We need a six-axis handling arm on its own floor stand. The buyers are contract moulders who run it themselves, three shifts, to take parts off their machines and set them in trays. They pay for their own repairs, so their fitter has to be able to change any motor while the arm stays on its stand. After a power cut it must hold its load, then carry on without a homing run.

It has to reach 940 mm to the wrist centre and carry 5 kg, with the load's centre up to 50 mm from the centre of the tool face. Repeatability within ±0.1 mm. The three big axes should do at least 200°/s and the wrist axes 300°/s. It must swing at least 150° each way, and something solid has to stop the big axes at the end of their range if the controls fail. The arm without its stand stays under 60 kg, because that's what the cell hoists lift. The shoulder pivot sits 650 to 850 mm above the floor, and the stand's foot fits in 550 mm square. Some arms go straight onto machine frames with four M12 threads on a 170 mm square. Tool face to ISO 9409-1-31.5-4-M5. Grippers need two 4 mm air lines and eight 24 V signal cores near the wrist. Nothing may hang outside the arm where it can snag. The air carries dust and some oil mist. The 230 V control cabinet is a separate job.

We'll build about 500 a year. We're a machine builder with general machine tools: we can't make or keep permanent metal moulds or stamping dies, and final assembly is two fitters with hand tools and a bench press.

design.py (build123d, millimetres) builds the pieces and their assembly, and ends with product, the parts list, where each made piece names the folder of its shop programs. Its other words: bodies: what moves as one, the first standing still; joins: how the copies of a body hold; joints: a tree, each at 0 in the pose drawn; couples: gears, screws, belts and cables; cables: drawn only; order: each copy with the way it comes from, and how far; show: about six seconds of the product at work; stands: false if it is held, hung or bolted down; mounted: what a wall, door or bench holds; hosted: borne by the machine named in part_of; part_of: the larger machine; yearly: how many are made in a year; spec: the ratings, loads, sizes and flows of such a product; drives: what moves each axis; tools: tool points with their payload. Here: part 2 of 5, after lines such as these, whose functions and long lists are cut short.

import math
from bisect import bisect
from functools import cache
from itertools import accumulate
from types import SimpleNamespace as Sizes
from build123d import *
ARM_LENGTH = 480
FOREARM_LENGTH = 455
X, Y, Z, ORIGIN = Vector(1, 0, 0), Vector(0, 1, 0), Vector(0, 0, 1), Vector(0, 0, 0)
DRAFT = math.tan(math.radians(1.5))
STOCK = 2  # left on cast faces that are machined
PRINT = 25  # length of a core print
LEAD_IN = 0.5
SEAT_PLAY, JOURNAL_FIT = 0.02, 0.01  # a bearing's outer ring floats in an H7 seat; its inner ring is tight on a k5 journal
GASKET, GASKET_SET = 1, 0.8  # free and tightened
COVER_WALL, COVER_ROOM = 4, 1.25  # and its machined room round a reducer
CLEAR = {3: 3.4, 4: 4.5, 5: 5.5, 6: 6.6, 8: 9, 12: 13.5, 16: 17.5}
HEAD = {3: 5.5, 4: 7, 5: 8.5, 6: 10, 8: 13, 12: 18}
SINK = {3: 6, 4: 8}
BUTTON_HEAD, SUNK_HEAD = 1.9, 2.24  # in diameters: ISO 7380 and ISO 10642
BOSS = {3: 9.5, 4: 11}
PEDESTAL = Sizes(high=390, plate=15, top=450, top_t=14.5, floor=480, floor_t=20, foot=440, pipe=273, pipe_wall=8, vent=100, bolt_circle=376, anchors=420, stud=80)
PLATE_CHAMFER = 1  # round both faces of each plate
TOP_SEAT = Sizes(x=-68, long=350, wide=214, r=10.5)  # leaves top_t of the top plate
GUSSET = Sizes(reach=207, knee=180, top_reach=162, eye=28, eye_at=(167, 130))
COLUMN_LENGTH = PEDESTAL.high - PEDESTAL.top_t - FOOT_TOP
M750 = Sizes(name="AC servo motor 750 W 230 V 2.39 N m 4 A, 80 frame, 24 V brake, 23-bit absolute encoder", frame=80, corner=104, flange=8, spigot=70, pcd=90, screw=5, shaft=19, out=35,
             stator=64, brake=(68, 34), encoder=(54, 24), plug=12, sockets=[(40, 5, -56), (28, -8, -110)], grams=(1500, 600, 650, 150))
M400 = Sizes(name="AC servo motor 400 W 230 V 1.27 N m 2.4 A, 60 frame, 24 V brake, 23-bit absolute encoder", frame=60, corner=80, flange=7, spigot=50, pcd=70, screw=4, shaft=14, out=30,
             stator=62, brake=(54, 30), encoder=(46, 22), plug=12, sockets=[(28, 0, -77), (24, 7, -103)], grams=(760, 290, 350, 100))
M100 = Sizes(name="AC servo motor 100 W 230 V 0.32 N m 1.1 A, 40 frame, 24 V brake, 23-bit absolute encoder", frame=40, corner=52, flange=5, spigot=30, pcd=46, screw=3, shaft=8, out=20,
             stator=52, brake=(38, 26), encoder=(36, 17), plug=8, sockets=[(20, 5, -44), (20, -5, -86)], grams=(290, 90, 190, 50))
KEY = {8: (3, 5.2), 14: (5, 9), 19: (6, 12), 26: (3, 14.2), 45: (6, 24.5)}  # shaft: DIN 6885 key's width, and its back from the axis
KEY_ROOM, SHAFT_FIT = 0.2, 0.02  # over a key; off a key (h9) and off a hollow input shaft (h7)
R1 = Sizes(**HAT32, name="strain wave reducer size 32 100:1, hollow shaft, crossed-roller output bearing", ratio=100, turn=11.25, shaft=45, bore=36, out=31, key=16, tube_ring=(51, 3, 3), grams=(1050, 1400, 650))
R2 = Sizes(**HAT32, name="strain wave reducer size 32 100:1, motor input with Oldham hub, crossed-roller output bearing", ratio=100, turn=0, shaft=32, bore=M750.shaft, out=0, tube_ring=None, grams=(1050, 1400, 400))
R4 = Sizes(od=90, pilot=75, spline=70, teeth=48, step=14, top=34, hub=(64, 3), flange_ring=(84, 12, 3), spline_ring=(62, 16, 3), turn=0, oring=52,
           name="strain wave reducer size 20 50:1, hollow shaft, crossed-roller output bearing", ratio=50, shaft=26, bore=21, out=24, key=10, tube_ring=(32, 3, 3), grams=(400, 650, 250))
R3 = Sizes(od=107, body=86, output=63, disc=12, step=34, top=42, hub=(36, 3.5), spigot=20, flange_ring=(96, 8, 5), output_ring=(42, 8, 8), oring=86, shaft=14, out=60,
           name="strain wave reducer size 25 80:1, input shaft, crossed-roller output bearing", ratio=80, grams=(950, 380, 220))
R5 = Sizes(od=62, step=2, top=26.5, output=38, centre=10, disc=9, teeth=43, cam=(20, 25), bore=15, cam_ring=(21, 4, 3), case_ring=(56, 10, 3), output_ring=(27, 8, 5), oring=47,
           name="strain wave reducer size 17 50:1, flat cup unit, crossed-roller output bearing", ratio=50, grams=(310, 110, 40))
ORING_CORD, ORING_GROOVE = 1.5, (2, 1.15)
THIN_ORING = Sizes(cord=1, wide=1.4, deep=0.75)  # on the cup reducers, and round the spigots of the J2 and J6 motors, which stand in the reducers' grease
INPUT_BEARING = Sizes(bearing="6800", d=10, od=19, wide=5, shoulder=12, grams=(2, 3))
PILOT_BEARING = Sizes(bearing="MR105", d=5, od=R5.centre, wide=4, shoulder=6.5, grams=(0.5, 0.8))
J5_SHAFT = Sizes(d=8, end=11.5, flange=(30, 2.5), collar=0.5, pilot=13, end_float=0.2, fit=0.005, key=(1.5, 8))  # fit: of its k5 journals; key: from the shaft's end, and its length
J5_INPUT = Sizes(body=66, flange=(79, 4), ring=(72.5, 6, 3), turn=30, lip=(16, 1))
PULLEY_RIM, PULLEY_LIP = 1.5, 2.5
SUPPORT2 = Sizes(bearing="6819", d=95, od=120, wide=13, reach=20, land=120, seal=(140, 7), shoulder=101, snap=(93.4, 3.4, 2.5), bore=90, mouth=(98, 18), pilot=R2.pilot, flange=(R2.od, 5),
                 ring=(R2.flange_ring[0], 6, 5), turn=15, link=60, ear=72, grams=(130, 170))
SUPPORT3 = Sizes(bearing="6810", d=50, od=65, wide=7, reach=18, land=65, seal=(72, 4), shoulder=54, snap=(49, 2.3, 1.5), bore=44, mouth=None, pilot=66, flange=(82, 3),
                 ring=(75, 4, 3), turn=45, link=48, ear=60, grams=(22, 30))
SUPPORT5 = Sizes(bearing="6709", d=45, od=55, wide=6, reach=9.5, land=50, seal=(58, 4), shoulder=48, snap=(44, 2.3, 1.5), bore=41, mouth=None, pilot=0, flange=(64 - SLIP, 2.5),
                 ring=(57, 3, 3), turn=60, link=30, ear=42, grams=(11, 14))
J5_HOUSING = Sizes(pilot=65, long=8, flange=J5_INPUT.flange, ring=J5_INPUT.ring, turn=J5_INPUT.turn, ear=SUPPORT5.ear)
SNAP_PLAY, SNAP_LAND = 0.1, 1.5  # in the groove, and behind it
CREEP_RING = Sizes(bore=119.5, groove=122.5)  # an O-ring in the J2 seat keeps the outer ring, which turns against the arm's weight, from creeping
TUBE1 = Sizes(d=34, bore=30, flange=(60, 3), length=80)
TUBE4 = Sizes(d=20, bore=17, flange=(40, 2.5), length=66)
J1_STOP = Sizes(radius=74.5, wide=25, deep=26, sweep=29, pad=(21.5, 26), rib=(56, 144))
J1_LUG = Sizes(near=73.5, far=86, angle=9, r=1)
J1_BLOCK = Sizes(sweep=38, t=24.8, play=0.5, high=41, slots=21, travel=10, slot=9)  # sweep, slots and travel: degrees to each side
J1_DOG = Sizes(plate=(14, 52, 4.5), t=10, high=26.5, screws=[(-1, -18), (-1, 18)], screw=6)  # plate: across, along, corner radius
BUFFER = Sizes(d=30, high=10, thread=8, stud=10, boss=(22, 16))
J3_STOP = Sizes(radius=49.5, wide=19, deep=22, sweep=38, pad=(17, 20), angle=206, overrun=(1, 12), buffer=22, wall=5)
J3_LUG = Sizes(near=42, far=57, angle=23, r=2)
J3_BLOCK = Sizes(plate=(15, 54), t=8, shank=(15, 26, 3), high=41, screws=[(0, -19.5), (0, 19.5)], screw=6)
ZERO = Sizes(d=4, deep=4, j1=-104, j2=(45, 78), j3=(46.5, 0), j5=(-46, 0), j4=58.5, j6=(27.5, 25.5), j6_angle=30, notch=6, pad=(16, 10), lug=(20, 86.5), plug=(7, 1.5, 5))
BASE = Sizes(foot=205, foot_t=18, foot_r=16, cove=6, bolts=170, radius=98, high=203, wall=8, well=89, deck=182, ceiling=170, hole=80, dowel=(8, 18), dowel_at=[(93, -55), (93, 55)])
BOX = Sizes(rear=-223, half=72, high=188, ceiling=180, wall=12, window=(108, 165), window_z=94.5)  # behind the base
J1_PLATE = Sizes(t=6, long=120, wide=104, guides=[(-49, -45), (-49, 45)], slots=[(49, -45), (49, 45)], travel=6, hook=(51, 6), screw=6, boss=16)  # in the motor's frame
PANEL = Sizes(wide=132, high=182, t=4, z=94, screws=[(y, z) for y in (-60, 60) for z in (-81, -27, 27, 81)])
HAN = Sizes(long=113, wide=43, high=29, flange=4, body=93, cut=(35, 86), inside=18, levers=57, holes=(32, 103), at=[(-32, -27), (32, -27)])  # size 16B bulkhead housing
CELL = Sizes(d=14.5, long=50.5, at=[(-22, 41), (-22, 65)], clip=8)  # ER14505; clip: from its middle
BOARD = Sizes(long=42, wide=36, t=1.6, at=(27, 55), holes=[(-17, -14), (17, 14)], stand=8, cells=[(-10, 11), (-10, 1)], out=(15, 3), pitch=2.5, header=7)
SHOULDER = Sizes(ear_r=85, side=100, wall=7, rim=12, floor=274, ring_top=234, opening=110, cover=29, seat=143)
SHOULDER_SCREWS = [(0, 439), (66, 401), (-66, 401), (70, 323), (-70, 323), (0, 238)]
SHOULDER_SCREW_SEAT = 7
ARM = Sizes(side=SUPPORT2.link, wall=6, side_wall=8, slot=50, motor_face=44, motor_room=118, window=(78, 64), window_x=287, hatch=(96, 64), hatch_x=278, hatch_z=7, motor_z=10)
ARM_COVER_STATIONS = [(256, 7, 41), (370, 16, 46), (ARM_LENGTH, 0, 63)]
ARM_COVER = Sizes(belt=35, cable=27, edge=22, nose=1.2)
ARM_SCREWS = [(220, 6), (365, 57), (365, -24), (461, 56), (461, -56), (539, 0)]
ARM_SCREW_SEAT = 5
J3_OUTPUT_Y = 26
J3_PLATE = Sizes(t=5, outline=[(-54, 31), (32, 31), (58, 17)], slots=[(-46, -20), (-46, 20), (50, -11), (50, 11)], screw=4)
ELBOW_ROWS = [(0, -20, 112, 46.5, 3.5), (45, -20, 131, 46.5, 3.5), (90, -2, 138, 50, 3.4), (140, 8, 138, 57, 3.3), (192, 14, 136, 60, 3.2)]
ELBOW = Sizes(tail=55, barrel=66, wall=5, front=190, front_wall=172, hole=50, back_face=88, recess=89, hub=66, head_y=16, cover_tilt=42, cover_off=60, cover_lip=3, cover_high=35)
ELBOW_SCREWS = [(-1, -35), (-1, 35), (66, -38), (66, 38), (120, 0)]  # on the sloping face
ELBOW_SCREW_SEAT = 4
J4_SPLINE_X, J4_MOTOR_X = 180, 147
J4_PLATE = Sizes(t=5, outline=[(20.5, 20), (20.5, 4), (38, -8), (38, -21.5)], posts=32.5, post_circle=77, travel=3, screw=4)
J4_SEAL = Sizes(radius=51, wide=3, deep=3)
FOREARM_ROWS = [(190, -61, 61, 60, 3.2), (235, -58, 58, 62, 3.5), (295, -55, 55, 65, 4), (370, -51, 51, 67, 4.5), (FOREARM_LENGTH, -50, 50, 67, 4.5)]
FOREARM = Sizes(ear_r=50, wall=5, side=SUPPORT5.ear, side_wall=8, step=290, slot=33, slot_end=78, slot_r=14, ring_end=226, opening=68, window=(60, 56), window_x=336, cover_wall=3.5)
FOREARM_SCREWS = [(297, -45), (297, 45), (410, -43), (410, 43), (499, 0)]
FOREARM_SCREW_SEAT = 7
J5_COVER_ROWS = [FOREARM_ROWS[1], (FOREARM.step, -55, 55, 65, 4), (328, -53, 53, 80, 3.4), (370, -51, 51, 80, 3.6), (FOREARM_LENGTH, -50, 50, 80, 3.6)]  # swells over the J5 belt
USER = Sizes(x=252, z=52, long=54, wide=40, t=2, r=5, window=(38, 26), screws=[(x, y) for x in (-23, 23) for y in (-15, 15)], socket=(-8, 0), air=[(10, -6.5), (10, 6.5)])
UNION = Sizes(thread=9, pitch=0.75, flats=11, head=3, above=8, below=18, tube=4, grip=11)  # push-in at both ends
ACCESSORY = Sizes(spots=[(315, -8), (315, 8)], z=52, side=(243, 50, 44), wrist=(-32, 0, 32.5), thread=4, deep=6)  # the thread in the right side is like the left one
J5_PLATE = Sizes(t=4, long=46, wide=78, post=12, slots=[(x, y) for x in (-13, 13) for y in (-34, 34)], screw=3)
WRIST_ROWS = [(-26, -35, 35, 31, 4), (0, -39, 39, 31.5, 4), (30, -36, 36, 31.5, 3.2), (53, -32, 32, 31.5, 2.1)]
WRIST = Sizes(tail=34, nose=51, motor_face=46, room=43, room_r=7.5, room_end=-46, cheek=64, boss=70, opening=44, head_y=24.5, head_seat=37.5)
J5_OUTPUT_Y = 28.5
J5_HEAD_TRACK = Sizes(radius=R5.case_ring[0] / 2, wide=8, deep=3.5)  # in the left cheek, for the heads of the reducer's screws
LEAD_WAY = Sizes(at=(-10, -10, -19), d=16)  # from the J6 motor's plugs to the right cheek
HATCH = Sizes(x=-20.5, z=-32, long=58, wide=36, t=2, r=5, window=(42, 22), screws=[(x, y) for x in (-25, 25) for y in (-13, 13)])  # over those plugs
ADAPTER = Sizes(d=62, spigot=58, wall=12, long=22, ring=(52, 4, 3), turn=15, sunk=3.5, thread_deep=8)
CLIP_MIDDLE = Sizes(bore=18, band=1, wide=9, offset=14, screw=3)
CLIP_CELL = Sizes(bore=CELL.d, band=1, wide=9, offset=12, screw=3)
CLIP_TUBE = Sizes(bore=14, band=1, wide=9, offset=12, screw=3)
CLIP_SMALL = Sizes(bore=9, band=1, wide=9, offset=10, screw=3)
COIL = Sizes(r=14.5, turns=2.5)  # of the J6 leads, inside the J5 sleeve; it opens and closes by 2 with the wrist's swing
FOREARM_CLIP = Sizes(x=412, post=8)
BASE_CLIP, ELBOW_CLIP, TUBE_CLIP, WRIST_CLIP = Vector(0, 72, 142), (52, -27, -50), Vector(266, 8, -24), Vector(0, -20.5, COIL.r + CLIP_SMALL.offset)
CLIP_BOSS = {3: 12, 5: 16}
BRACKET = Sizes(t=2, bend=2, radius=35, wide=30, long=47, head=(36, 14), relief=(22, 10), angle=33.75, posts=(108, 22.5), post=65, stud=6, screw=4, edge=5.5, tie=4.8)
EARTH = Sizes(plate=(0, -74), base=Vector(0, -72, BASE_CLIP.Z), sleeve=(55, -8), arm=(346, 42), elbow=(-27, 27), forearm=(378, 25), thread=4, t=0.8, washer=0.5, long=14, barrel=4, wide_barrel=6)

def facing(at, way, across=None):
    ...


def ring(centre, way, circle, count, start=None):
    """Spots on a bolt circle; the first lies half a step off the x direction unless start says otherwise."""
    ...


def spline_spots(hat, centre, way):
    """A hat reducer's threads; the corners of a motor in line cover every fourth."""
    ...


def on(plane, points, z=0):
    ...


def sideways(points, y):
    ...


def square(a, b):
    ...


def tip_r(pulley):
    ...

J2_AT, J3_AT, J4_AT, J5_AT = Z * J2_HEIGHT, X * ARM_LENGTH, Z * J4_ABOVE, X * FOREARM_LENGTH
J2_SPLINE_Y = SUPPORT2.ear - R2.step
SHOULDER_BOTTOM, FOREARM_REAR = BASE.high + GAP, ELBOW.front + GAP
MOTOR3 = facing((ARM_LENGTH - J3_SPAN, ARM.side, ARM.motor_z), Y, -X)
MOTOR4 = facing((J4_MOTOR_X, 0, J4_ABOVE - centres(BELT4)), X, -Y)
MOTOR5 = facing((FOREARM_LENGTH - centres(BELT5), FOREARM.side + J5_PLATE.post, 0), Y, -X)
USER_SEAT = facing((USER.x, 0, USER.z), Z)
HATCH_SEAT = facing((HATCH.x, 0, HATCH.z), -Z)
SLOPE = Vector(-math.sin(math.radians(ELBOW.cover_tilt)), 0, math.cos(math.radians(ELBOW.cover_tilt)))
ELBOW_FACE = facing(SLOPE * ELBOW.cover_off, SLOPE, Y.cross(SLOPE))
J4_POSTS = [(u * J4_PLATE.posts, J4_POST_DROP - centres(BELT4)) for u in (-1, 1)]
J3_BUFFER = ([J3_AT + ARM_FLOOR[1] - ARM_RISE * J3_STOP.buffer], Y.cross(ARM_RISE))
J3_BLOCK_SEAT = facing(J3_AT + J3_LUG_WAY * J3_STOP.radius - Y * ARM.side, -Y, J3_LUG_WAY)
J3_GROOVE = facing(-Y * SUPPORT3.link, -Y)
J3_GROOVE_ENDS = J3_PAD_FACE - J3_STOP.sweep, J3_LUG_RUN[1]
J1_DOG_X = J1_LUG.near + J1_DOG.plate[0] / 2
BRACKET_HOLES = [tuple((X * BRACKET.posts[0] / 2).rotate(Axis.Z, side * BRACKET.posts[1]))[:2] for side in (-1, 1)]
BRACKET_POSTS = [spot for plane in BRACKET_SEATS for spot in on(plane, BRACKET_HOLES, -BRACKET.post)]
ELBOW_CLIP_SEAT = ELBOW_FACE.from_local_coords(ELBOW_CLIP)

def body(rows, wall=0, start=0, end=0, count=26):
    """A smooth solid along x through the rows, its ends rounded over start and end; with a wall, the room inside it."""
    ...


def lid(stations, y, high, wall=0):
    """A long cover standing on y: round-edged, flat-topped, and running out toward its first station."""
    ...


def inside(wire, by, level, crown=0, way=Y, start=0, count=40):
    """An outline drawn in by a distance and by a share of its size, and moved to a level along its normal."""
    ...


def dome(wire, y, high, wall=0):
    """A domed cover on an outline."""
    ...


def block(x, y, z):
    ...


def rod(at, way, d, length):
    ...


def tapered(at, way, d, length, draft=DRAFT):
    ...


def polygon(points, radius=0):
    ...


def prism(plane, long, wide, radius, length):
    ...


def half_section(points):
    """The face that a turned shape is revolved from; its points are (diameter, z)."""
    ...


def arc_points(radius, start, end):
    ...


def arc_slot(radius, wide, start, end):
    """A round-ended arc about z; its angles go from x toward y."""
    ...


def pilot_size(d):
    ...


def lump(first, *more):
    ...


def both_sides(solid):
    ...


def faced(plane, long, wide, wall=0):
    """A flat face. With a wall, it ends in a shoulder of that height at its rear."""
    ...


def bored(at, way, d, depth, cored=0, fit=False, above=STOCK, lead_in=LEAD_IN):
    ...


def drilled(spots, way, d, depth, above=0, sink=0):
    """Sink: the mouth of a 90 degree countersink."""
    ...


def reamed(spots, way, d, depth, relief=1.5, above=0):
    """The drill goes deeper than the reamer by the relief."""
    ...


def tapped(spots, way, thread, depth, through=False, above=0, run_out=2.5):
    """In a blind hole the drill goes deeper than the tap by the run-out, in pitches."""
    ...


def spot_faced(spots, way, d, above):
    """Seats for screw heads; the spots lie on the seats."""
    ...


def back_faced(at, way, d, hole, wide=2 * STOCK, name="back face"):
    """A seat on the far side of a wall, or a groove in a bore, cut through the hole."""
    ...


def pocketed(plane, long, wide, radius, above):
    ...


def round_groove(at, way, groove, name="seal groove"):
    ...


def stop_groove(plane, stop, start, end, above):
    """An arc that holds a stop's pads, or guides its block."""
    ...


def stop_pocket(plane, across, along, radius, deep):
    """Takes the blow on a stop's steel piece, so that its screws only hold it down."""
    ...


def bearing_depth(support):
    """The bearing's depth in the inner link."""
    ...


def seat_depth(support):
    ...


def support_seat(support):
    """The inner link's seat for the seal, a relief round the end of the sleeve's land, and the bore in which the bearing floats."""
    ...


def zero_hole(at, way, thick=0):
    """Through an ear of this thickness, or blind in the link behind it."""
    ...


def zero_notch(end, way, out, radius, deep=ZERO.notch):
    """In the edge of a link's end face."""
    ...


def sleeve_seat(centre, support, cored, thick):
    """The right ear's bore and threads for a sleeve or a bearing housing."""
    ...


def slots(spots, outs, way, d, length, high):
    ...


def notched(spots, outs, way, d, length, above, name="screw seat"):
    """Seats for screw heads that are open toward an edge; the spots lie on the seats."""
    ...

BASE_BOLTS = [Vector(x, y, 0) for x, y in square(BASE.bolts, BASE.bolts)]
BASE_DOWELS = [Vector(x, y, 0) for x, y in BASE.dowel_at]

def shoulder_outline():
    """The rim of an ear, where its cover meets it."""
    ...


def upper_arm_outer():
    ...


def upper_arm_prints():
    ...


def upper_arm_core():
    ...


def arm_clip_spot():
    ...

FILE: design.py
def make_upper_arm():
    with BuildPart() as arm:
        add(upper_arm_outer())
        for hollow in (upper_arm_core(), upper_arm_prints()):
            add(hollow, mode=Mode.SUBTRACT)
        ear = ARM.side - ARM.slot
        for way in (Y, -Y):
            faced(facing(X * (ARM_LENGTH - 14) / 2 + way * ARM.side, way), ARM_LENGTH + 156, 164)
            tapped(sideways(ARM_SCREWS, way.Y * ARM.side), way, 3, 7)
        # left: J2 reducer seat, J3 reducer seat, motor plate
        bored(Y * ARM.side, Y, R2.spline, ARM.side - J2_SPLINE_Y, M750.spigot - 3 * STOCK, fit=True, above=0)
        bored(Y * J2_SPLINE_Y, Y, M750.spigot, J2_SPLINE_Y - ARM.motor_face + STOCK + 1, M750.spigot - 3 * STOCK, fit=True, above=0, lead_in=0)
        drilled(spline_spots(R2, Y * J2_SPLINE_Y, Y), Y, CLEAR[5], J2_SPLINE_Y - ARM.motor_face + STOCK + 1)
        back_faced(Y * (ARM.motor_face + THIN_ORING.deep), Y, M750.spigot + 2 * THIN_ORING.wide, M750.spigot)
        bored(J3_AT + Y * ARM.side, Y, R3.body, ear + 1, R3.body - 3 * STOCK, fit=True, above=0, lead_in=0)
        tapped(ring(J3_AT + Y * ARM.side, Y, *R3.flange_ring[:2]), Y, R3.flange_ring[2], ear + 1, through=True)
        tapped(on(MOTOR3, J3_PLATE.slots), Y, J3_PLATE.screw, ARM.side_wall + 1, through=True)
        # right: J2 bearing seat, motor face and bracket posts, J3 sleeve and stop block, zero holes, harness clip, earth stud
        support_seat(SUPPORT2)
        middle = ARM.side - bearing_depth(SUPPORT2) - SUPPORT2.wide / 2
        back_faced(-Y * (middle + ORING_GROOVE[0] / 2), -Y, CREEP_RING.groove, SUPPORT2.od, ORING_GROOVE[0], "O-ring groove")
        bored(Y * (ARM.motor_face - STOCK), -Y, ARM.motor_room, STOCK, M750.spigot - 3 * STOCK, above=1, lead_in=0)
        tapped(ring(Y * ARM.motor_face, -Y, M750.pcd, 4), -Y, M750.screw, 7.5)  # blind, since the reducer's O-ring lies behind them
        tapped(BRACKET_POSTS, -Y, BRACKET.screw, BRACKET.stud + 1.5)
        sleeve_seat(J3_AT, SUPPORT3, SUPPORT3.pilot - 3 * STOCK, ear)
        stop_pocket(J3_BLOCK_SEAT.offset(-ear - 1), *J3_BLOCK.shank, ear + 1)
        tapped(on(J3_BLOCK_SEAT, J3_BLOCK.screws), -Y, J3_BLOCK.screw, ear + 1, through=True)
        zero_hole(sideways([ZERO.j2], -ARM.side)[0].rotate(Axis.Y, 90), -Y)
        zero_hole(J3_AT + sideways([ZERO.j3], -ARM.side)[0], -Y, ear)
        tapped([arm_clip_spot()], -Y, CLIP_MIDDLE.screw, 7)
        tapped(sideways([EARTH.arm], -ARM.side), -Y, EARTH.thread, ARM.side_wall + 1, through=True)
        # floor of the fork: thread of the buffer
        tapped(*J3_BUFFER, BUFFER.thread, BUFFER.boss[1], through=True, above=1)
    return arm.part


@cache
def elbow_skin(wall=0):
    return body(ELBOW_ROWS, wall, start=ELBOW.tail)


def beyond_slope(by, high=60):
    return prism(ELBOW_FACE.offset(by).shift_origin(ELBOW_FACE.offset(by).from_local_coords((55, 0))), 190, 120, 0, high)


def elbow_bosses(low, high):
    """Lugs for the cover's screws, which run out into the wall."""
    middle = ELBOW_FACE.from_local_coords((55, 0, high))
    spots = [(s, (s - middle).normalized()) for s in on(ELBOW_FACE, ELBOW_SCREWS, high)]
    return [prism(facing(s + out * 10, -SLOPE, out), 20 + BOSS[3], BOSS[3], BOSS[3] / 2 - 0.5, high - low) for s, out in spots]


@cache
def elbow_outer():
    barrel = tapered(ORIGIN, Y, 2 * ELBOW.barrel, SUPPORT3.link)
    barrel = barrel.fillet(2, barrel.edges().sort_by(Axis.Y)[-1:])
    return elbow_skin().fuse(lump(*both_sides(barrel)))


def elbow_prints():
    reach = SUPPORT3.link + PRINT
    return [beyond_slope(STOCK), rod(J4_AT + X * (ELBOW.front_wall - 2 * STOCK), X, ELBOW.hole - 2 * STOCK, ELBOW.front - ELBOW.front_wall + PRINT),
            rod(ORIGIN, -Y, SUPPORT3.od - 3 * STOCK, reach), rod(Y * (J3_OUTPUT_Y + STOCK), Y, ELBOW.recess - 2 * STOCK, reach - J3_OUTPUT_Y)]


@cache
def elbow_core():
    seat, hub, lug = SUPPORT3.link - seat_depth(SUPPORT3), ELBOW.head_y - STOCK, CLIP_BOSS[CLIP_MIDDLE.screw]
    stop_boss = Solid.extrude(arc_slot(J3_STOP.radius, J3_STOP.wide + 2 * J3_STOP.wall, *J3_GROOVE_ENDS), -Z * (J3_STOP.deep + J3_STOP.wall))
    with BuildPart() as core:
        add(elbow_skin(ELBOW.wall))
        add(block((ELBOW.front_wall - 1.5, 300), (-80, 80), (-80, 200)), mode=Mode.SUBTRACT)
        add(rod(-Y * seat, Y, 2 * (ELBOW.barrel - ELBOW.wall - 2), seat + J3_OUTPUT_Y - ELBOW.wall) - beyond_slope(-2 * ELBOW.wall))
        # the bosses of J3 keep under the lines in which a driver reaches the screws of J4
        add([rod(Y * hub, Y, ELBOW.hub, 50), rod(Y * (J3_OUTPUT_Y - ELBOW.wall), Y, ELBOW.recess + 2 * ELBOW.wall, 50)], mode=Mode.SUBTRACT)
        add([rod(-Y * seat, -Y, 2 * ZERO.j3[0] + 8, 30), Location(J3_GROOVE) * stop_boss], mode=Mode.SUBTRACT)
        add(prism(facing(ELBOW_CLIP_SEAT - Y * 7, -SLOPE, Y), lug + 12, lug, 4, 10), mode=Mode.SUBTRACT)
        add(elbow_bosses(-10, 2 * STOCK), mode=Mode.SUBTRACT)
    return core.part


def j4_posts():
    return on(MOTOR4, J4_POSTS, ELBOW.front - J4_MOTOR_X)


def make_elbow():
    with BuildPart() as elbow:
        add(elbow_outer())
        for hollow in (elbow_core(), elbow_prints()):
            add(hollow, mode=Mode.SUBTRACT)
        # left: seat of the J3 reducer's output
        bored(Y * SUPPORT3.link, Y, ELBOW.recess, SUPPORT3.link - J3_OUTPUT_Y, above=0)
        bored(Y * J3_OUTPUT_Y, Y, R3.spigot, J3_OUTPUT_Y - ELBOW.head_y + STOCK + 1, fit=True, above=0)
        drilled(ring(Y * J3_OUTPUT_Y, Y, *R3.output_ring[:2]), Y, CLEAR[R3.output_ring[2]], J3_OUTPUT_Y - ELBOW.head_y + STOCK + 1)
        # right: bearing seat, seat of the output screws, stop groove, zero hole
        support_seat(SUPPORT3)
        bored(Y * (ELBOW.head_y - STOCK), -Y, R3.output_ring[0] + HEAD[R3.output_ring[2]] + 1, STOCK, R3.spigot, above=1, lead_in=0)
        stop_groove(J3_GROOVE, J3_STOP, *J3_GROOVE_ENDS, 1)
        zero_hole(sideways([ZERO.j3], -SUPPORT3.link)[0].rotate(Axis.Y, -90), -Y)
        # front: seat of the J4 reducer, seal, motor posts, earth stud, zero notch
        front = J4_AT + X * ELBOW.front
        faced(facing(front, X), 126, 136)
        bored(front, X, R4.spline, ELBOW.front - J4_SPLINE_X, ELBOW.hole - 2 * STOCK, fit=True, above=0)
        bored(J4_AT + X * J4_SPLINE_X, X, ELBOW.hole, J4_SPLINE_X - ELBOW.front_wall + STOCK, ELBOW.hole - 2 * STOCK, above=0, lead_in=0)
        back_faced(J4_AT + X * ELBOW.front_wall, X, ELBOW.back_face, ELBOW.hole)
        drilled(spline_spots(R4, J4_AT + X * J4_SPLINE_X, X), X, CLEAR[3], J4_SPLINE_X - ELBOW.front_wall + 1)
        tapped([*j4_posts(), front + (0, *EARTH.elbow)], X, J4_PLATE.screw, ELBOW.front - ELBOW.front_wall + 1, through=True)
        round_groove(front, X, J4_SEAL)
        zero_notch(front, X, -Z, ZERO.j4)
        # sloping rear: seat of the cover, harness clip
        faced(ELBOW_FACE.shift_origin(ELBOW_FACE.from_local_coords((55, 0))), 180, 110)
        tapped(on(ELBOW_FACE, ELBOW_SCREWS), SLOPE, 3, 7)
        tapped([ELBOW_CLIP_SEAT], SLOPE, CLIP_MIDDLE.screw, 7, above=1)
    return elbow.part


@cache
def forearm_skin(wall=0):
    return body(FOREARM_ROWS, wall, end=FOREARM.ear_r)


def forearm_cheeks(x, y):
    return both_sides(Solid.extrude(polygon([(x + 25 * DRAFT, y, -100), (600, y, -100), (600, y + 50, -100), (x - 25 * DRAFT, y + 50, -100)]), Z * 200))


@cache
def forearm_outer():
    return forearm_skin().cut(*forearm_cheeks(FOREARM.step + STOCK, FOREARM.side + STOCK))


def forearm_prints():
    reach, length = FOREARM.side + PRINT, FOREARM.slot_end + FOREARM.ear_r + PRINT + FOREARM.slot_r
    slot = prism(facing((FOREARM_LENGTH - FOREARM.slot_end + length / 2, 0, -FOREARM.ear_r - PRINT), Z), length, 2 * FOREARM.slot, FOREARM.slot_r, 2 * (FOREARM.ear_r + PRINT))
    return [slot, prism(facing((FOREARM.window_x, -reach, 0), Y), *FOREARM.window, 6, 2 * reach), rod(X * (FOREARM_REAR - PRINT), X, FOREARM.opening, FOREARM.ring_end - FOREARM_REAR + PRINT + 2),
            rod(J5_AT, Y, R5.od - 3 * STOCK, reach), rod(J5_AT, -Y, J5_HOUSING.pilot - 3 * STOCK, reach)]


@cache
def forearm_core():
    with BuildPart() as core:
        add(forearm_skin(FOREARM.wall))
        add(block((FOREARM.ring_end, FOREARM_LENGTH - FOREARM.slot_end - FOREARM.wall), (-100, 100), (-100, 100)), mode=Mode.INTERSECT)
        add(forearm_cheeks(FOREARM.step - FOREARM.wall, FOREARM.side - FOREARM.side_wall), mode=Mode.SUBTRACT)
        add(prism(USER_SEAT.offset(-7), USER.long + 10, USER.wide + 10, 8, 20), mode=Mode.SUBTRACT)
        add(prism(facing((ACCESSORY.spots[0][0], 0, ACCESSORY.z - 11), Z), 14, 30, 6, 20), mode=Mode.SUBTRACT)
        add(both_sides(tapered(Vector(ACCESSORY.side) - Y * 11, Y, BOSS[ACCESSORY.thread] + 2, 20, -DRAFT)), mode=Mode.SUBTRACT)
        add(tapered(TUBE_CLIP, -Z, CLIP_BOSS[CLIP_TUBE.screw], 35, -3 * DRAFT), mode=Mode.SUBTRACT)
    return core.part


def forearm_clip_spot():
    return Vector(FOREARM_CLIP.x, -FOREARM.side, -COIL.r - CLIP_SMALL.offset)


def j5_posts():
    return on(MOTOR5, J5_PLATE.slots, -J5_PLATE.post)


def make_forearm():
    with BuildPart() as forearm:
        add(forearm_outer())
        for hollow in (forearm_core(), forearm_prints()):
            add(hollow, mode=Mode.SUBTRACT)
        # rear: seat of the J4 reducer's flange, zero notch
        seat = J4_SPLINE_X + R4.top
        faced(facing(X * FOREARM_REAR, -X), 128, 134)
        bored(X * FOREARM_REAR, -X, R4.od, seat - FOREARM_REAR, FOREARM.opening, fit=True, above=0)
        tapped(ring(X * seat, -X, *R4.flange_ring[:2]), -X, 3, FOREARM.ring_end - seat + 1, through=True)
        zero_notch(X * FOREARM_REAR, -X, -Z, ZERO.j4)
        # sides: cover seats, threads for a hose clip, J5 reducer, motor posts, bearing housing, harness clip, earth stud, zero hole
        long, ear = FOREARM_LENGTH + FOREARM.ear_r + 5 - FOREARM.step, FOREARM.side - FOREARM.slot
        for way in (Y, -Y):
            faced(facing(X * (FOREARM.step + long / 2) + way * FOREARM.side, way), long, 116, wall=26)
            hose_thread = sideways([ACCESSORY.side[::2]], way.Y * ACCESSORY.side[1])
            spot_faced(hose_thread, way, SINK[ACCESSORY.thread], 8)
            tapped(hose_thread, way, ACCESSORY.thread, ACCESSORY.deep)
            for spots, depth in ((FOREARM_SCREWS[:2], FOREARM.side_wall), (FOREARM_SCREWS[2:], ear + 1)):
                tapped(sideways(spots, way.Y * FOREARM.side), way, 3, depth, through=True)
        bored(J5_AT + Y * FOREARM.side, Y, R5.od, ear + 1, R5.od - 3 * STOCK, fit=True, above=0)
        tapped(ring(J5_AT + Y * FOREARM.side, Y, *J5_INPUT.ring[:2], J5_INPUT.turn), Y, J5_INPUT.ring[2], ear + 1, through=True)
        tapped(j5_posts(), Y, J5_PLATE.screw, FOREARM.side_wall + 1, through=True)
        sleeve_seat(J5_AT, J5_HOUSING, J5_HOUSING.pilot - 3 * STOCK, ear)
        tapped([forearm_clip_spot()], -Y, CLIP_SMALL.screw, ear + 1, through=True)
        tapped(sideways([EARTH.forearm], -FOREARM.side), -Y, EARTH.thread, 8)
        zero_hole(J5_AT + sideways([ZERO.j5], -FOREARM.side)[0], -Y, ear)
        # top: recess of the user plate, the harness clip under it, and two threads for a valve or hose clip
        pocketed(USER_SEAT, USER.long + 1, USER.wide + 1, USER.r + 0.5, 8)
        pocketed(USER_SEAT.offset(-8), *USER.window, 5.5, 8)
        tapped(on(USER_SEAT, USER.screws), Z, 3, 8, through=True)
        tapped([TUBE_CLIP], Z, CLIP_TUBE.screw, 7, above=1)
        spots = [Vector(x, y, ACCESSORY.z) for x, y in ACCESSORY.spots]
        spot_faced(spots, Z, SINK[ACCESSORY.thread], 4)
        tapped(spots, Z, ACCESSORY.thread, ACCESSORY.deep)
    return forearm.part


@cache
def wrist_outer():
    with BuildPart() as outer:
        add(body(WRIST_ROWS, start=WRIST.tail, count=20))
        add(tapered(-Y * (SUPPORT5.link + STOCK), Y, WRIST.boss, SUPPORT5.link, -DRAFT))
        # pad of the hatch
        with BuildSketch(Plane.XZ):
            with Locations((HATCH.x, HATCH.z - STOCK)):
                RectangleRounded(HATCH.long + 4, 20, 2, align=(Align.CENTER, Align.MIN))
        extrude(amount=HATCH.wide / 2 + 1, both=True, taper=1.5)
    return outer.part


def wrist_prints():
    return [prism(facing(X * WRIST.nose / 2, X), WRIST.room, WRIST.room, WRIST.room_r, WRIST.nose / 2 + PRINT), rod(ORIGIN, -Y, WRIST.opening - 2 * STOCK, SUPPORT5.link + PRINT)]


@cache
def wrist_core():
    room = prism(facing(X * WRIST.room_end, X), WRIST.room, WRIST.room, WRIST.room_r, WRIST.nose / 2 - WRIST.room_end)
    return room.fillet(4, room.edges().group_by(Axis.X)[0])

def make_wrist():
    with BuildPart() as wrist:
        add(wrist_outer())
        add(lump(wrist_core(), *wrist_prints()), mode=Mode.SUBTRACT)
        # left: seat of the J5 reducer's output, and the track of its case screws
        cheek, cored = Y * SUPPORT5.link, WRIST.opening - 2 * STOCK
        bored(cheek + Y * STOCK, Y, WRIST.cheek, STOCK, above=0, lead_in=0)
        bored(cheek, Y, R5.output, SUPPORT5.link - J5_OUTPUT_Y, fit=True, above=0)
        round_groove(cheek, Y, J5_HEAD_TRACK, "track of the screw heads")
        spot_faced([Y * (J5_OUTPUT_Y - 1)], Y, PILOT_BEARING.od - 1.5, 1)
        drilled(ring(Y * J5_OUTPUT_Y, Y, *R5.output_ring[:2]), Y, CLEAR[R5.output_ring[2]], J5_OUTPUT_Y - WRIST.head_y + 1)
        # right: seat of the sleeve, the output screws' seat through it, the leads' way and their clip, zero hole
        seat = Y * SUPPORT5.flange[1] - cheek
        bored(-cheek - Y * STOCK, -Y, WRIST.boss + 2, STOCK, cored, above=0, lead_in=0)
        bored(-cheek, -Y, WRIST.cheek, SUPPORT5.flange[1], cored, fit=True, above=0)
        bored(seat, -Y, WRIST.opening, WRIST_CLIP.Y - seat.Y, cored, above=0)
        bored(Y * WRIST.room / 2, -Y, WRIST.head_seat, WRIST.head_y - WRIST.room / 2, above=3, lead_in=0)
        tapped(ring(seat, -Y, *SUPPORT5.ring[:2], SUPPORT5.turn), -Y, SUPPORT5.ring[2], 7)
        notched([Vector(LEAD_WAY.at)], [-sideways([LEAD_WAY.at[::2]], 0)[0].normalized()], -Y, LEAD_WAY.d, 12, LEAD_WAY.at[1] - seat.Y, "way of the leads")
        notched([WRIST_CLIP], [-Z], -Y, CLIP_SMALL.wide + 1, 12, WRIST_CLIP.Y - seat.Y, "clip seat")
        tapped([WRIST_CLIP], -Y, CLIP_SMALL.screw, 7, above=1)
        zero_hole(sideways([ZERO.j5], -SUPPORT5.link - 0.5)[0], -Y)
        # underside: hatch; top: thread for a hose clip
        pocketed(HATCH_SEAT, HATCH.long + 6, HATCH.wide + 4, HATCH.r + 0.5, 8)
        pocketed(HATCH_SEAT.offset(-12), *HATCH.window, 5.5, 12)
        tapped(on(HATCH_SEAT, HATCH.screws), -Z, 3, 6.5)
        spot_faced([Vector(ACCESSORY.wrist)], Z, SINK[ACCESSORY.thread], 4)
        tapped([Vector(ACCESSORY.wrist)], Z, ACCESSORY.thread, ACCESSORY.deep)
        # nose: seat of the J6 adapter
        faced(facing(X * WRIST.nose, X), 74, 74)
        bored(X * WRIST.nose, X, ADAPTER.spigot, WRIST.nose - WRIST.motor_face, WRIST.room - 1, fit=True, above=0)
        tapped(ring(X * WRIST.motor_face, X, *ADAPTER.ring[:2], ADAPTER.turn), X, ADAPTER.ring[2], ADAPTER.thread_deep + 1)
    return wrist.part


# ================================================================ covers
# A cover is a plain dish with screw bosses; its rim, its gasket and its screws follow from these sizes.
def cover(shell, way, spots, thread, seat, high, wall=COVER_WALL):
    """shell gives the cover's outside, or with a wall the room in it; both reach past the rim by the stock."""
    return Sizes(shell=shell, way=way, spots=spots, thread=thread, seat=seat, high=high, wall=wall, rim=facing(way * spots[0].dot(way), -way))


def on_side(solid, way):
    return solid if way == Y else solid.mirror(Plane.XZ)


def shoulder_cover():
    y = SHOULDER.side + GASKET_SET
    return cover(lambda wall: dome(shoulder_outline(), y - STOCK, SHOULDER.cover + STOCK, wall), Y, sideways(SHOULDER_SCREWS, y), 4, SHOULDER_SCREW_SEAT, SHOULDER.cover)


def arm_cover(way, high):
    y = ARM.side + GASKET_SET
    return cover(lambda wall: on_side(lid(ARM_COVER_STATIONS, y - STOCK, high + STOCK, wall), way), way, sideways(ARM_SCREWS, way.Y * y), 3, ARM_SCREW_SEAT, high)


def elbow_cap(wall):
    """The elbow's own skin above the sloping face, with a blunt lip."""
    def contour(high, level, grown=0):
        wire = (elbow_skin(wall) & Face.make_rect(400, 200, ELBOW_FACE.offset(high))).faces()[0].outer_wire()
        return inside(wire, -grown, ELBOW.cover_off + level, way=SLOPE, start=0.5 * ((wire @ 0).X < (wire @ 0.5).X))

    lip = GASKET_SET + ELBOW.cover_lip
    levels = [lip + (ELBOW.cover_high - wall - lip) * math.sin(math.radians(90) * k / 8) for k in range(1, 9)]
    return Solid.make_loft([contour(lip, GASKET_SET - STOCK, 0.7), contour(lip, lip - 1.5, 0.2), *(contour(high, high) for high in levels)])


def forearm_cover(rows, high):
    def cheek(wall):
        x, y = FOREARM.step + 0.5 + wall, FOREARM.side + GASKET_SET - STOCK
        return body(rows, wall, end=FOREARM.ear_r) & Solid.extrude(polygon([(x, y, -100), (600, y, -100), (600, 100, -100), (x + DRAFT * (100 - y), 100, -100)]), Z * 200)

    return cover(cheek, Y, sideways(FOREARM_SCREWS, FOREARM.side + GASKET_SET), 3, FOREARM_SCREW_SEAT, high, FOREARM.cover_wall)


COVERS = {"Shoulder cover": shoulder_cover(), "Belt cover": arm_cover(Y, ARM_COVER.belt), "Cable cover": arm_cover(-Y, ARM_COVER.cable),
          "Elbow cover": cover(elbow_cap, SLOPE, on(ELBOW_FACE, ELBOW_SCREWS, GASKET_SET), 3, ELBOW_SCREW_SEAT, 40),
          "Forearm cover": forearm_cover(FOREARM_ROWS, 26), "J5 belt cover": forearm_cover(J5_COVER_ROWS, 39)}


@cache
def cover_outer(name):
    return COVERS[name].shell(0)


@cache
def cover_core(name):
    sizes = COVERS[name]
    return sizes.shell(sizes.wall).cut(*(tapered(s - sizes.way * 2 * STOCK, sizes.way, BOSS[sizes.thread], sizes.high + 2 * STOCK, -DRAFT) for s in sizes.spots))


def outward(name):
    """From each of a cover's screws, square to the nearest part of its edge."""
    sizes, outs = COVERS[name], []
    edge = cover_outer(name).faces().sort_by(Axis(ORIGIN, sizes.way))[0].outer_wire()
    for spot in sizes.spots:
        near = min((k / 200 for k in range(200)), key=lambda t: (edge @ t - spot).length)
        normal = (edge % near).cross(sizes.way).normalized()
        outs.append(normal if normal.dot(edge @ near - spot) > 0 else -normal)
    return outs


@cache
def make_cover(name):
    sizes = COVERS[name]
    extent = sizes.rim.to_local_coords(cover_outer(name)).bounding_box()
    with BuildPart() as dish:
        add(cover_outer(name))
        add(cover_core(name), mode=Mode.SUBTRACT)
        faced(sizes.rim.shift_origin(sizes.rim.from_local_coords((extent.center().X, extent.center().Y))), round(extent.size.X) + 12, round(extent.size.Y) + 12)
        drilled(sizes.spots, -sizes.way, CLEAR[sizes.thread], sizes.seat + 1)
        notched([s + sizes.way * sizes.seat for s in sizes.spots], outward(name), sizes.way, SINK[sizes.thread], 16, sizes.high - sizes.seat)
    return dish.part


def make_relieved_cover(name, centre, flange, high):
    """Its screw bosses are machined back from the flange of a reducer or a housing."""
    sizes, d = COVERS[name], flange + 2 * COVER_ROOM
    with BuildPart() as dish:
        add(make_cover(name))
        bored(centre + sizes.rim.origin, -sizes.way, d, high + 1, d - 2 * STOCK, above=1, lead_in=0)
    return dish.part


def gasket_plane(name):
    """The machined face that a cover's gasket lies on."""
    sizes = COVERS[name]
    return facing(sizes.rim.origin - sizes.way * GASKET_SET, sizes.way)


def make_gasket(name):
    """Flat, in the shape of its cover's rim; it passes inside the screws."""
    sizes, plane = COVERS[name], gasket_plane(name).offset(GASKET_SET)
    rim = [face for face in make_cover(name).faces().filter_by(plane).sort_by(SortBy.AREA) if abs(plane.to_local_coords(face.center()).Z) < 0.01][-1]
    with BuildPart() as gasket:
        extrude(plane.to_local_coords(rim), GASKET, dir=Z)
        add([plane.to_local_coords(slot) for slot in slots(sizes.spots, outward(name), sizes.way, CLEAR[sizes.thread], 16, GASKET)], mode=Mode.SUBTRACT)
    return gasket.part


def make_shoulder_cover():
    return make_cover("Shoulder cover")


def make_belt_cover():
    return make_relieved_cover("Belt cover", J3_AT, R3.od, R3.top - R3.step)


def make_cable_cover():
    return make_cover("Cable cover")


def make_elbow_cover():
    return make_cover("Elbow cover")


def make_forearm_cover():
    return make_relieved_cover("Forearm cover", J5_AT, *J5_HOUSING.flange)


def make_j5_belt_cover():
    return make_relieved_cover("J5 belt cover", J5_AT, *J5_INPUT.flange)


def make_shoulder_gasket():
    return make_gasket("Shoulder cover")


def make_arm_gasket():
    return make_gasket("Belt cover")


def make_elbow_gasket():
    return make_gasket("Elbow cover")


def make_forearm_gasket():
    return make_gasket("Forearm cover")


# ================================================================ pedestal
def flat(points, z=0):
    return on(Plane.XY, points, z)


def pedestal_bolts(z):
    return ring(Z * z, Z, PEDESTAL.bolt_circle, 8)


def rims(plate):
    """The outlines of a plate's two faces."""
    return [edge for face in plate.faces().filter_by(Plane.XY) for edge in face.outer_wire().edges()]


def make_floor_plate():
    with BuildPart() as plate:
        with BuildSketch():
            RectangleRounded(PEDESTAL.floor, PEDESTAL.floor, 10)
            with Locations(square(PEDESTAL.anchors, PEDESTAL.anchors)):
                Circle(10, mode=Mode.SUBTRACT)
        extrude(amount=PEDESTAL.floor_t)
        chamfer(rims(plate), PLATE_CHAMFER)
        tapped(pedestal_bolts(PEDESTAL.floor_t), Z, 16, PEDESTAL.floor_t, through=True)
    return plate.part


def make_foot_ring():
    with BuildPart() as plate:
        with BuildSketch():
            Circle(PEDESTAL.foot / 2)
            Circle(PEDESTAL.vent / 2, mode=Mode.SUBTRACT)
            with Locations(pedestal_bolts(0)):
                Circle(CLEAR[16] / 2, mode=Mode.SUBTRACT)
        extrude(amount=PEDESTAL.plate)
        chamfer(rims(plate), PLATE_CHAMFER)
    return plate.part


def make_column():
    with BuildPart() as pipe:
        with BuildSketch():
            Circle(PEDESTAL.pipe / 2)
            Circle(PEDESTAL.pipe / 2 - PEDESTAL.pipe_wall, mode=Mode.SUBTRACT)
        extrude(amount=COLUMN_LENGTH)
    return pipe.part


def make_gusset():
    root = PEDESTAL.pipe / 2
    with BuildPart() as plate:
        with BuildSketch():
            Polygon((root, 0), (GUSSET.reach, 0), (GUSSET.reach, GUSSET.knee), (GUSSET.top_reach, COLUMN_LENGTH), (root, COLUMN_LENGTH), align=None)
            with Locations(GUSSET.eye_at):
                Circle(GUSSET.eye / 2, mode=Mode.SUBTRACT)
        extrude(amount=PEDESTAL.plate)
        chamfer([*rims(plate), *plate.edges().filter_by(GeomType.CIRCLE)], PLATE_CHAMFER)
    return plate.part


def make_top_plate():
    """The robot's seat is milled flat after welding."""
    with BuildPart() as plate:
        with BuildSketch():
            RectangleRounded(PEDESTAL.top, PEDESTAL.top, 5)
        extrude(amount=PEDESTAL.plate)
        chamfer(rims(plate), PLATE_CHAMFER)
        pocketed(facing((TOP_SEAT.x, 0, PEDESTAL.top_t), Z), TOP_SEAT.long, TOP_SEAT.wide, TOP_SEAT.r, PEDESTAL.plate - PEDESTAL.top_t)
        tapped([s + Z * PEDESTAL.top_t for s in BASE_BOLTS], Z, 12, PEDESTAL.top_t, through=True)
        reamed([s + Z * PEDESTAL.top_t for s in BASE_DOWELS], Z, BASE.dowel[0], BASE.dowel[1] / 2, relief=0)
    return plate.part


# ================================================================ plates
def motor_plate(outline_face, motor, t, slots=(), screw=0, travel=3):
    """A motor's seat; it slides on its slots, away from the far pulley, to tension the belt."""
    with BuildPart() as plate:
        with BuildSketch():
            add(outline_face)
            Circle(motor.spigot / 2 + 0.1, mode=Mode.SUBTRACT)
            if slots:
                with Locations(slots):
                    SlotCenterToCenter(travel, CLEAR[screw], mode=Mode.SUBTRACT)
        extrude(amount=t)
        tapped(ring(Z * t, Z, motor.pcd, 4), Z, motor.screw, t, through=True)
    return plate.part


def symmetric(points, radius):
    """A plate's outline from its upper half."""
    return polygon(flat([*((x, -y) for x, y in points), *points[::-1]]), radius)


def make_j1_motor_plate():
    with BuildSketch() as shape:
        RectangleRounded(J1_PLATE.long, J1_PLATE.wide, 3)
        with Locations([(x - J1_PLATE.travel, y) for x, y in J1_PLATE.guides]):
            SlotCenterToCenter(3 * J1_PLATE.travel, CLEAR[J1_PLATE.screw], mode=Mode.SUBTRACT)
        with Locations((J1_PLATE.hook[0], 0)):
            Circle(J1_PLATE.hook[1] / 2, mode=Mode.SUBTRACT)
    return motor_plate(shape.sketch, M750, J1_PLATE.t, J1_PLATE.slots, J1_PLATE.screw, J1_PLATE.travel)


def make_j3_motor_plate():
    return motor_plate(symmetric(J3_PLATE.outline, 6), M400, J3_PLATE.t, J3_PLATE.slots, J3_PLATE.screw)


def make_j4_motor_plate():
    with BuildSketch() as shape:
        Polygon(*J4_PLATE.outline[::-1], *((-x, y) for x, y in J4_PLATE.outline), align=None)
        fillet(shape.vertices(), 4)
        with Locations(J4_POSTS):
            SlotCenterToCenter(J4_PLATE.travel, CLEAR[J4_PLATE.screw], rotation=90, mode=Mode.SUBTRACT)
    return motor_plate(shape.sketch, M100, J4_PLATE.t)


def make_j5_motor_plate():
    return motor_plate(RectangleRounded(J5_PLATE.long, J5_PLATE.wide, 5), M100, J5_PLATE.t, J5_PLATE.slots, J5_PLATE.screw)


def han_screws():
    return [(x + u, y + v) for x, y in HAN.at for u, v in square(*HAN.holes)]


def cell_screws():
    return [(x + side * CELL.clip, y + side * CLIP_CELL.offset) for (x, y), side in zip(CELL.at, (1, -1))]


def board_screws():
    return [(BOARD.at[0] + u, BOARD.at[1] - v) for u, v in BOARD.holes]


def make_connector_plate():
    with BuildPart() as plate:
        with BuildSketch():
            RectangleRounded(PANEL.wide, PANEL.high, 6)
            with Locations(PANEL.screws):
                Circle(CLEAR[4] / 2, mode=Mode.SUBTRACT)
            with Locations(HAN.at):
                RectangleRounded(*HAN.cut, 2, mode=Mode.SUBTRACT)
        extrude(amount=PANEL.t)
        tapped(flat([*han_screws(), EARTH.plate], PANEL.t), Z, 4, PANEL.t, through=True)
        tapped(flat(cell_screws() + board_screws(), PANEL.t), Z, 3, PANEL.t, through=True)
    return plate.part


def frame_gasket(long, wide, radius, window, window_at, holes, thread):
    with BuildPart() as gasket:
        with BuildSketch():
            RectangleRounded(long, wide, radius)
            with Locations(window_at):
                RectangleRounded(*window, radius + 1, mode=Mode.SUBTRACT)
            with Locations(holes):
                Circle(CLEAR[thread] / 2, mode=Mode.SUBTRACT)
        extrude(amount=GASKET)
    return gasket.part


def make_connector_gasket():
    return frame_gasket(PANEL.wide, PANEL.high, 6, BOX.window, (0, BOX.window_z - PANEL.z), PANEL.screws, 4)


def make_user_gasket():
    return frame_gasket(USER.long, USER.wide, USER.r, USER.window, (0, 0), USER.screws, 3)


def make_hatch_gasket():
    return frame_gasket(HATCH.long, HATCH.wide, HATCH.r, HATCH.window, (0, 0), HATCH.screws, 3)


def make_wrist_hatch():
    with BuildPart() as plate:
        with BuildSketch():
            RectangleRounded(HATCH.long, HATCH.wide, HATCH.r)
            with Locations(HATCH.screws):
                Circle(CLEAR[3] / 2, mode=Mode.SUBTRACT)
        extrude(amount=HATCH.t)
    return plate.part


BRACKET_ROOT = BRACKET.radius + BRACKET.t + BRACKET.bend  # where the bend leaves the foot
TIE_Z = BRACKET.long - BRACKET.head[1] / 2


def bracket_foot():
    (x, y), half, edge = BRACKET_HOLES[1], BRACKET.wide / 2, BRACKET.edge
    corners = [(BRACKET_ROOT, half), (x - edge - 1, half), (x - edge - 1, y + edge), (x + edge, y + edge)]
    with BuildSketch() as foot:
        Polygon(*((u, -v) for u, v in corners), *corners[::-1], align=None)
        fillet(foot.vertices().group_by(Axis.Y)[0] + foot.vertices().group_by(Axis.Y)[-1], edge)
        with Locations(BRACKET_HOLES):
            Circle(CLEAR[BRACKET.screw] / 2, mode=Mode.SUBTRACT)
    return foot.sketch


def bracket_tongue():
    """From the end of the bend along +x."""
    long, (head, head_long) = BRACKET.long - BRACKET.t - BRACKET.bend, BRACKET.head
    with BuildSketch() as tongue:
        with Locations((long - head_long / 2, 0)):
            RectangleRounded(head_long, head, 2)
            Rectangle(BRACKET.tie + 0.7, head, mode=Mode.SUBTRACT)
        Rectangle(long, BRACKET.wide, align=(Align.MIN, Align.CENTER))
        with Locations((long - head_long - 1, -BRACKET.wide / 2)):
            RectangleRounded(BRACKET.relief[0], 2 * BRACKET.relief[1], 4, align=(Align.MAX, Align.CENTER), mode=Mode.SUBTRACT)
    return tongue.sketch


def make_j2_harness_bracket():
    outer = BRACKET.t + BRACKET.bend
    with BuildPart() as bracket:
        extrude(bracket_foot(), BRACKET.t, dir=Z)
        with BuildSketch(Plane.XZ):
            with Locations((BRACKET_ROOT, outer)):
                Circle(outer)
                Circle(BRACKET.bend, mode=Mode.SUBTRACT)
                Rectangle(outer, outer, align=Align.MAX, mode=Mode.INTERSECT)
        extrude(amount=BRACKET.wide / 2, both=True)
        extrude(facing((BRACKET.radius, 0, outer), X, Z) * bracket_tongue(), BRACKET.t, dir=X)
    return bracket.part


def make_battery_board():
    with BuildPart() as board:
        with BuildSketch():
            RectangleRounded(BOARD.long, BOARD.wide, 2)
            with Locations(BOARD.holes):
                Circle(1.6, mode=Mode.SUBTRACT)
        extrude(amount=BOARD.t)
    return board.part


def make_user_plate():
    with BuildPart() as plate:
        with BuildSketch():
            RectangleRounded(USER.long, USER.wide, USER.r)
            with Locations(USER.screws):
                Circle(CLEAR[3] / 2, mode=Mode.SUBTRACT)
            with Locations(USER.socket):
                Circle(6.2, mode=Mode.SUBTRACT)
            with Locations(USER.air):
                Circle(UNION.thread / 2 + 0.2, mode=Mode.SUBTRACT)
        extrude(amount=USER.t)
    return plate.part


# ================================================================ stops
def stop_lug(lug):
    """Its flanks point at the joint's axis, so that it strikes with a whole face."""
    lean = math.tan(math.radians(lug.angle / 2))
    return symmetric([(x, x * lean) for x in (lug.near, lug.far)], lug.r)


def make_j1_stop_block():
    half, slot = (J1_STOP.wide - J1_BLOCK.play) / 2, Sizes(radius=J1_STOP.radius, wide=J1_BLOCK.slot, deep=J1_BLOCK.t + 0.5)
    far, near = (arc_points(J1_STOP.radius + side * half, -J1_BLOCK.sweep, J1_BLOCK.sweep) for side in (1, -1))
    with BuildPart() as stop:
        with BuildSketch():
            with BuildLine():
                ThreePointArc(far)
                ThreePointArc(near)
                Line(far[0], near[0])
                Line(far[2], near[2])
            make_face()
        extrude(amount=J1_BLOCK.t, dir=Z)
        fillet(stop.edges().filter_by(Axis.Z), J1_LUG.r)
        extrude(stop_lug(J1_LUG), J1_BLOCK.high, dir=Z)
        for middle in (-J1_BLOCK.slots, J1_BLOCK.slots):
            stop_groove(facing(ORIGIN, -Z), slot, middle - J1_BLOCK.travel, middle + J1_BLOCK.travel, 0)
    return stop.part


def make_j1_stop_dog():
    with BuildPart() as dog:
        with BuildSketch():
            RectangleRounded(*J1_DOG.plate)
        extrude(amount=J1_DOG.t)
        extrude(Pos(-J1_DOG_X, 0) * stop_lug(J1_LUG), J1_DOG.high, dir=Z)
        drilled(flat(J1_DOG.screws), -Z, CLEAR[J1_DOG.screw], J1_DOG.t)
    return dog.part


def make_j3_stop_block():
    with BuildPart() as stop:
        with BuildSketch():
            SlotOverall(*J3_BLOCK.plate[::-1], rotation=90)
        extrude(amount=J3_BLOCK.t)
        with BuildSketch():
            RectangleRounded(*J3_BLOCK.shank)
        extrude(amount=J3_BLOCK.t + ARM.side - ARM.slot)
        extrude(Pos(-J3_STOP.radius, 0) * stop_lug(J3_LUG), J3_BLOCK.high, dir=Z)
        drilled(flat(J3_BLOCK.screws), -Z, CLEAR[J3_BLOCK.screw], J3_BLOCK.t)
    return stop.part


def make_stop_pad(stop):
    """Lies in its groove from the x axis to the groove's round end."""
    wide, high = stop.pad
    with BuildPart() as pad:
        with BuildSketch():
            add(arc_slot(stop.radius, stop.wide, 0, stop.sweep))
            split(bisect_by=Plane.ZX)
            Circle(stop.radius + wide / 2, mode=Mode.INTERSECT)
            Circle(stop.radius - wide / 2, mode=Mode.SUBTRACT)
        extrude(amount=high, dir=Z)
    return pad.part


def make_j1_stop_pad():
    return make_stop_pad(J1_STOP)


def make_j3_stop_pad():
    return make_stop_pad(J3_STOP)


# ================================================================ turned pieces
# A profile is its outside and its inside as (diameter, z), each from z = 0 upward.
def turned(profile):
    return half_section([*profile.outside, *profile.inside[::-1]])


def collar(bore, length):
    """A plain bore with both edges broken."""
    return [(bore + 2 * LEAD_IN, 0), (bore, LEAD_IN), (bore, length - LEAD_IN), (bore + 2 * LEAD_IN, length)]


def sleeve_profile(support, stock=0):
    """Flange, pilot in the ear, the ground land for the seal, and the ground journal between a shoulder and the snap ring's groove.."""
    (flange, t), land, d, c = support.flange, support.land + 2 * stock, support.d + JOURNAL_FIT + 2 * stock, LEAD_IN
    root, shoulder, tip = t + (6 if support.pilot else 0), t + support.reach, support.d - 0.1
    land_end, groove = shoulder - 1, shoulder + support.wide
    length = groove + support.snap[2] + SNAP_PLAY + SNAP_LAND
    pilot = [(pilot_size(support.pilot), t), (pilot_size(support.pilot), root - c)] if support.pilot else []
    mouth, deep = support.mouth or (support.bore, 0)
    step = [(mouth, deep), (support.bore, deep + (mouth - support.bore) / 2)] if deep else []
    return Sizes(outside=[(flange - 2 * c, 0), (flange, c), (flange, t), *pilot, (land, root), (land, land_end - c), (land - 2 * c, land_end), (support.shoulder, land_end), (support.shoulder, shoulder),
                          (d, shoulder), (d, groove + c), (tip, groove + 2 * c), (tip, length - 0.3), (tip - 0.6, length)],
                 inside=[(mouth + 3, 0), (mouth, 1.5), *step, (support.bore, length - 1.2), (support.bore + 2.4, length)], ground=[(land, root, land_end), (d, shoulder, groove)],
                 groove=(support.snap[0], groove, length - SNAP_LAND))


def flange_holes(sizes, jacks=True):
    """Screw holes, and two jack threads that start the piece out of its seat."""
    drilled(ring(ORIGIN, -Z, *sizes.ring[:2], sizes.turn), -Z, CLEAR[sizes.ring[2]], sizes.flange[1])
    if jacks:
        tapped(ring(ORIGIN, -Z, sizes.ring[0], 2, sizes.turn + 30), -Z, sizes.ring[2], sizes.flange[1], through=True)


def make_sleeve(support):
    profile = sleeve_profile(support)
    floor, low, high = profile.groove
    with BuildPart() as sleeve:
        revolve(turned(profile), Axis.Z)
        add(annulus(floor, support.shoulder, low, high), mode=Mode.SUBTRACT)
        flange_holes(support, jacks=support.pilot)
        if support is SUPPORT2:
            tapped(on(facing(ORIGIN, -Z), [EARTH.sleeve]), -Z, EARTH.thread, 8)
    return sleeve.part


def make_j2_sleeve():
    return make_sleeve(SUPPORT2)


def make_j3_sleeve():
    return make_sleeve(SUPPORT3)


def make_j5_sleeve():
    return make_sleeve(SUPPORT5)


def j5_housing_profile():
    """Flange and pilot in the right ear."""
    (flange, t), pilot, (seal, wide), seat, c = J5_HOUSING.flange, pilot_size(J5_HOUSING.pilot), SUPPORT5.seal, SUPPORT5.od + SEAT_PLAY, LEAD_IN
    length = t + J5_HOUSING.long
    return Sizes(outside=[(flange - 2 * c, 0), (flange, c), (flange, t), (pilot, t), (pilot, length - c), (pilot - 2 * c, length)],
                 inside=[(seat + 2 * c, 0), (seat, c), (seat, length - wide), (seal, length - wide), *collar(seal, length)[2:]])


def make_j5_bearing_housing():
    with BuildPart() as housing:
        revolve(turned(j5_housing_profile()), Axis.Z)
        flange_holes(J5_HOUSING)
    return housing.part


# Along J5, from the middle of the wrist
J5_CASE_END = J5_OUTPUT_Y + R5.top
J5_BEARING_Y = J5_OUTPUT_Y + R5.cam[1] + J5_SHAFT.flange[1] + J5_SHAFT.collar
J5_SHAFT_END = J5_BEARING_Y + INPUT_BEARING.wide + J5_SHAFT.end


def j5_input_profile():
    """A hat on the left ear: its skirt centres on the reducer, and its lid holds the input bearing against a lip.."""
    (flange, t), (lip, lip_t), room, seat, c = J5_INPUT.flange, J5_INPUT.lip, J5_SHAFT.flange[0] + 2, INPUT_BEARING.od + SEAT_PLAY, LEAD_IN
    lid, bearing = J5_CASE_END - FOREARM.side, J5_BEARING_Y - FOREARM.side
    length = bearing + INPUT_BEARING.wide + lip_t
    return Sizes(outside=[(flange - 2 * c, 0), (flange, c), (flange, t), (J5_INPUT.body, t), (J5_INPUT.body, length - 1), (J5_INPUT.body - 2, length)],
                 inside=[(R5.od + 2 * c, 0), (R5.od, c), (R5.od, lid), (room, lid), (room, bearing + c), (seat + 2 * c, bearing + c), (seat, bearing + 2 * c), (seat, length - lip_t), (lip, length - lip_t), (lip, length)])


def make_j5_input_housing():
    profile = j5_input_profile()
    top = profile.outside[-1][1]
    with BuildPart() as housing:
        revolve(turned(profile), Axis.Z)
        flange_holes(J5_INPUT)
        tapped(ring(Z * top, Z, *R5.case_ring[:2], 0), Z, R5.case_ring[2], top + FOREARM.side - J5_CASE_END, through=True)
    return housing.part


def j5_shaft_profile(stock=0):
    """From the pulley's end: its seat, a ground journal, the wave generator's flange and pilot, and the small ground journal.."""
    (flange, t), end, pilot, c = J5_SHAFT.flange, J5_SHAFT.d - SHAFT_FIT, pilot_size(R5.bore), 0.3
    large, small = (bearing.d + J5_SHAFT.fit + 2 * stock for bearing in (INPUT_BEARING, PILOT_BEARING))
    shoulder, length = J5_SHAFT.end + INPUT_BEARING.wide, J5_SHAFT_END - J5_OUTPUT_Y - J5_SHAFT.end_float
    face, tip = shoulder + J5_SHAFT.collar + t, length - PILOT_BEARING.wide
    return Sizes(outside=[(end - 2 * c, 0), (end, c), (end, J5_SHAFT.end - c), (large - 2 * c, J5_SHAFT.end - c), (large, J5_SHAFT.end), (large, shoulder), (INPUT_BEARING.shoulder, shoulder),
                          (INPUT_BEARING.shoulder, face - t), (flange, face - t), (flange, face), (pilot, face), (pilot, face + J5_SHAFT.pilot - 1), (pilot - 2, face + J5_SHAFT.pilot),
                          (PILOT_BEARING.shoulder, face + J5_SHAFT.pilot), (PILOT_BEARING.shoulder, tip), (small, tip), (small, length - c), (small - 2 * c, length)],
                 inside=[(0, 0), (0, length)], ground=[(large, J5_SHAFT.end - c, shoulder), (small, tip, length)])


def j5_key(fit=0):
    """DIN 6885 A, as it lies in the shaft."""
    (wide, back), (start, long) = KEY[J5_SHAFT.d], J5_SHAFT.key
    with BuildPart() as key:
        with BuildSketch(facing((back, 0, start + long / 2), -X, Z)):
            SlotOverall(long - fit, wide - fit)
        extrude(amount=wide)
    return key.part


def make_j5_input_shaft():
    flange = J5_SHAFT.end + INPUT_BEARING.wide + J5_SHAFT.collar
    circle, count, thread = R5.cam_ring
    with BuildPart() as shaft:
        revolve(turned(j5_shaft_profile()), Axis.Z)
        add(j5_key(), mode=Mode.SUBTRACT)
        drilled(ring(Z * flange, -Z, circle, count), -Z, CLEAR[thread], J5_SHAFT.flange[1], sink=SUNK_HEAD * thread)
    return shaft.part


def tube_profile(tube):
    """Keeps the harness off the fast hollow shaft.."""
    (flange, t), c = tube.flange, 0.3
    return Sizes(outside=[(flange - 2 * c, 0), (flange, c), (flange, t), (tube.d, t), (tube.d, t + tube.length - c), (tube.d - 2 * c, t + tube.length)],
                 inside=[(tube.bore + 3, 0), (tube.bore, 1.5), (tube.bore, t + tube.length - c), (tube.bore + 2 * c, t + tube.length)])


def make_cable_tube(tube, reducer):
    with BuildPart() as guide:
        revolve(turned(tube_profile(tube)), Axis.Z)
        drilled(ring(ORIGIN, -Z, *reducer.tube_ring[:2]), -Z, CLEAR[3], tube.flange[1])
    return guide.part


def make_j1_cable_tube():
    return make_cable_tube(TUBE1, R1)


def make_j4_cable_tube():
    return make_cable_tube(TUBE4, R4)


def pulley_profile(pulley):
    """One flange each."""
    tip, length = round(2 * tip_r(pulley), 2), PULLEY_RIM + pulley.belt.wide
    return Sizes(outside=[(tip + 2 * PULLEY_LIP, 0), (tip + 2 * PULLEY_LIP, PULLEY_RIM), (tip, PULLEY_RIM), (tip, length)], inside=collar(pulley.bore, length))


def groove_r(pulley):
    """From the axis to the centre of a groove's round floor."""
    return tip_r(pulley) - pulley.belt.depth + pulley.belt.groove / 2

def crest_centre(pulley):
    """Of the round between the groove on the x axis and the next tooth's tip, which spares the belt a sharp edge."""
    return Vector(groove_r(pulley), 0).rotate(Axis.Z, math.degrees(2 * math.asin(pulley.belt.depth / 2 / groove_r(pulley))))


def tooth_outline(pulley):
    """Round floors, round crests and the tip circle, each tangent to the next."""
    floor, crest, pitch = Vector(groove_r(pulley), 0), crest_centre(pulley), 360 / pulley.teeth
    flank, tip = floor + (crest - floor).normalized() * (pulley.belt.groove / 2), crest.normalized() * tip_r(pulley)
    middle = crest + ((flank + tip) / 2 - crest).normalized() * (tip - crest).length
    half = [floor - X * (pulley.belt.groove / 2), flank, middle, tip]
    one = [*(Vector(p.X, -p.Y) for p in half[:0:-1]), *half, (X * tip_r(pulley)).rotate(Axis.Z, pitch / 2)]
    points = [p.rotate(Axis.Z, k * pitch) for k in range(pulley.teeth) for p in one] + one[:1]
    return Face(Wire([Edge.make_three_point_arc(*points[k:k + 3]) for k in range(0, len(points) - 1, 2)]))


def set_screw_spot(pulley):
    """Through a tooth, about square to the key."""
    a = 2 * math.pi * (pulley.teeth // 4 + 0.5) / pulley.teeth
    return Vector(math.cos(a), math.sin(a), 0), Z * (PULLEY_RIM + pulley.belt.wide / 2)
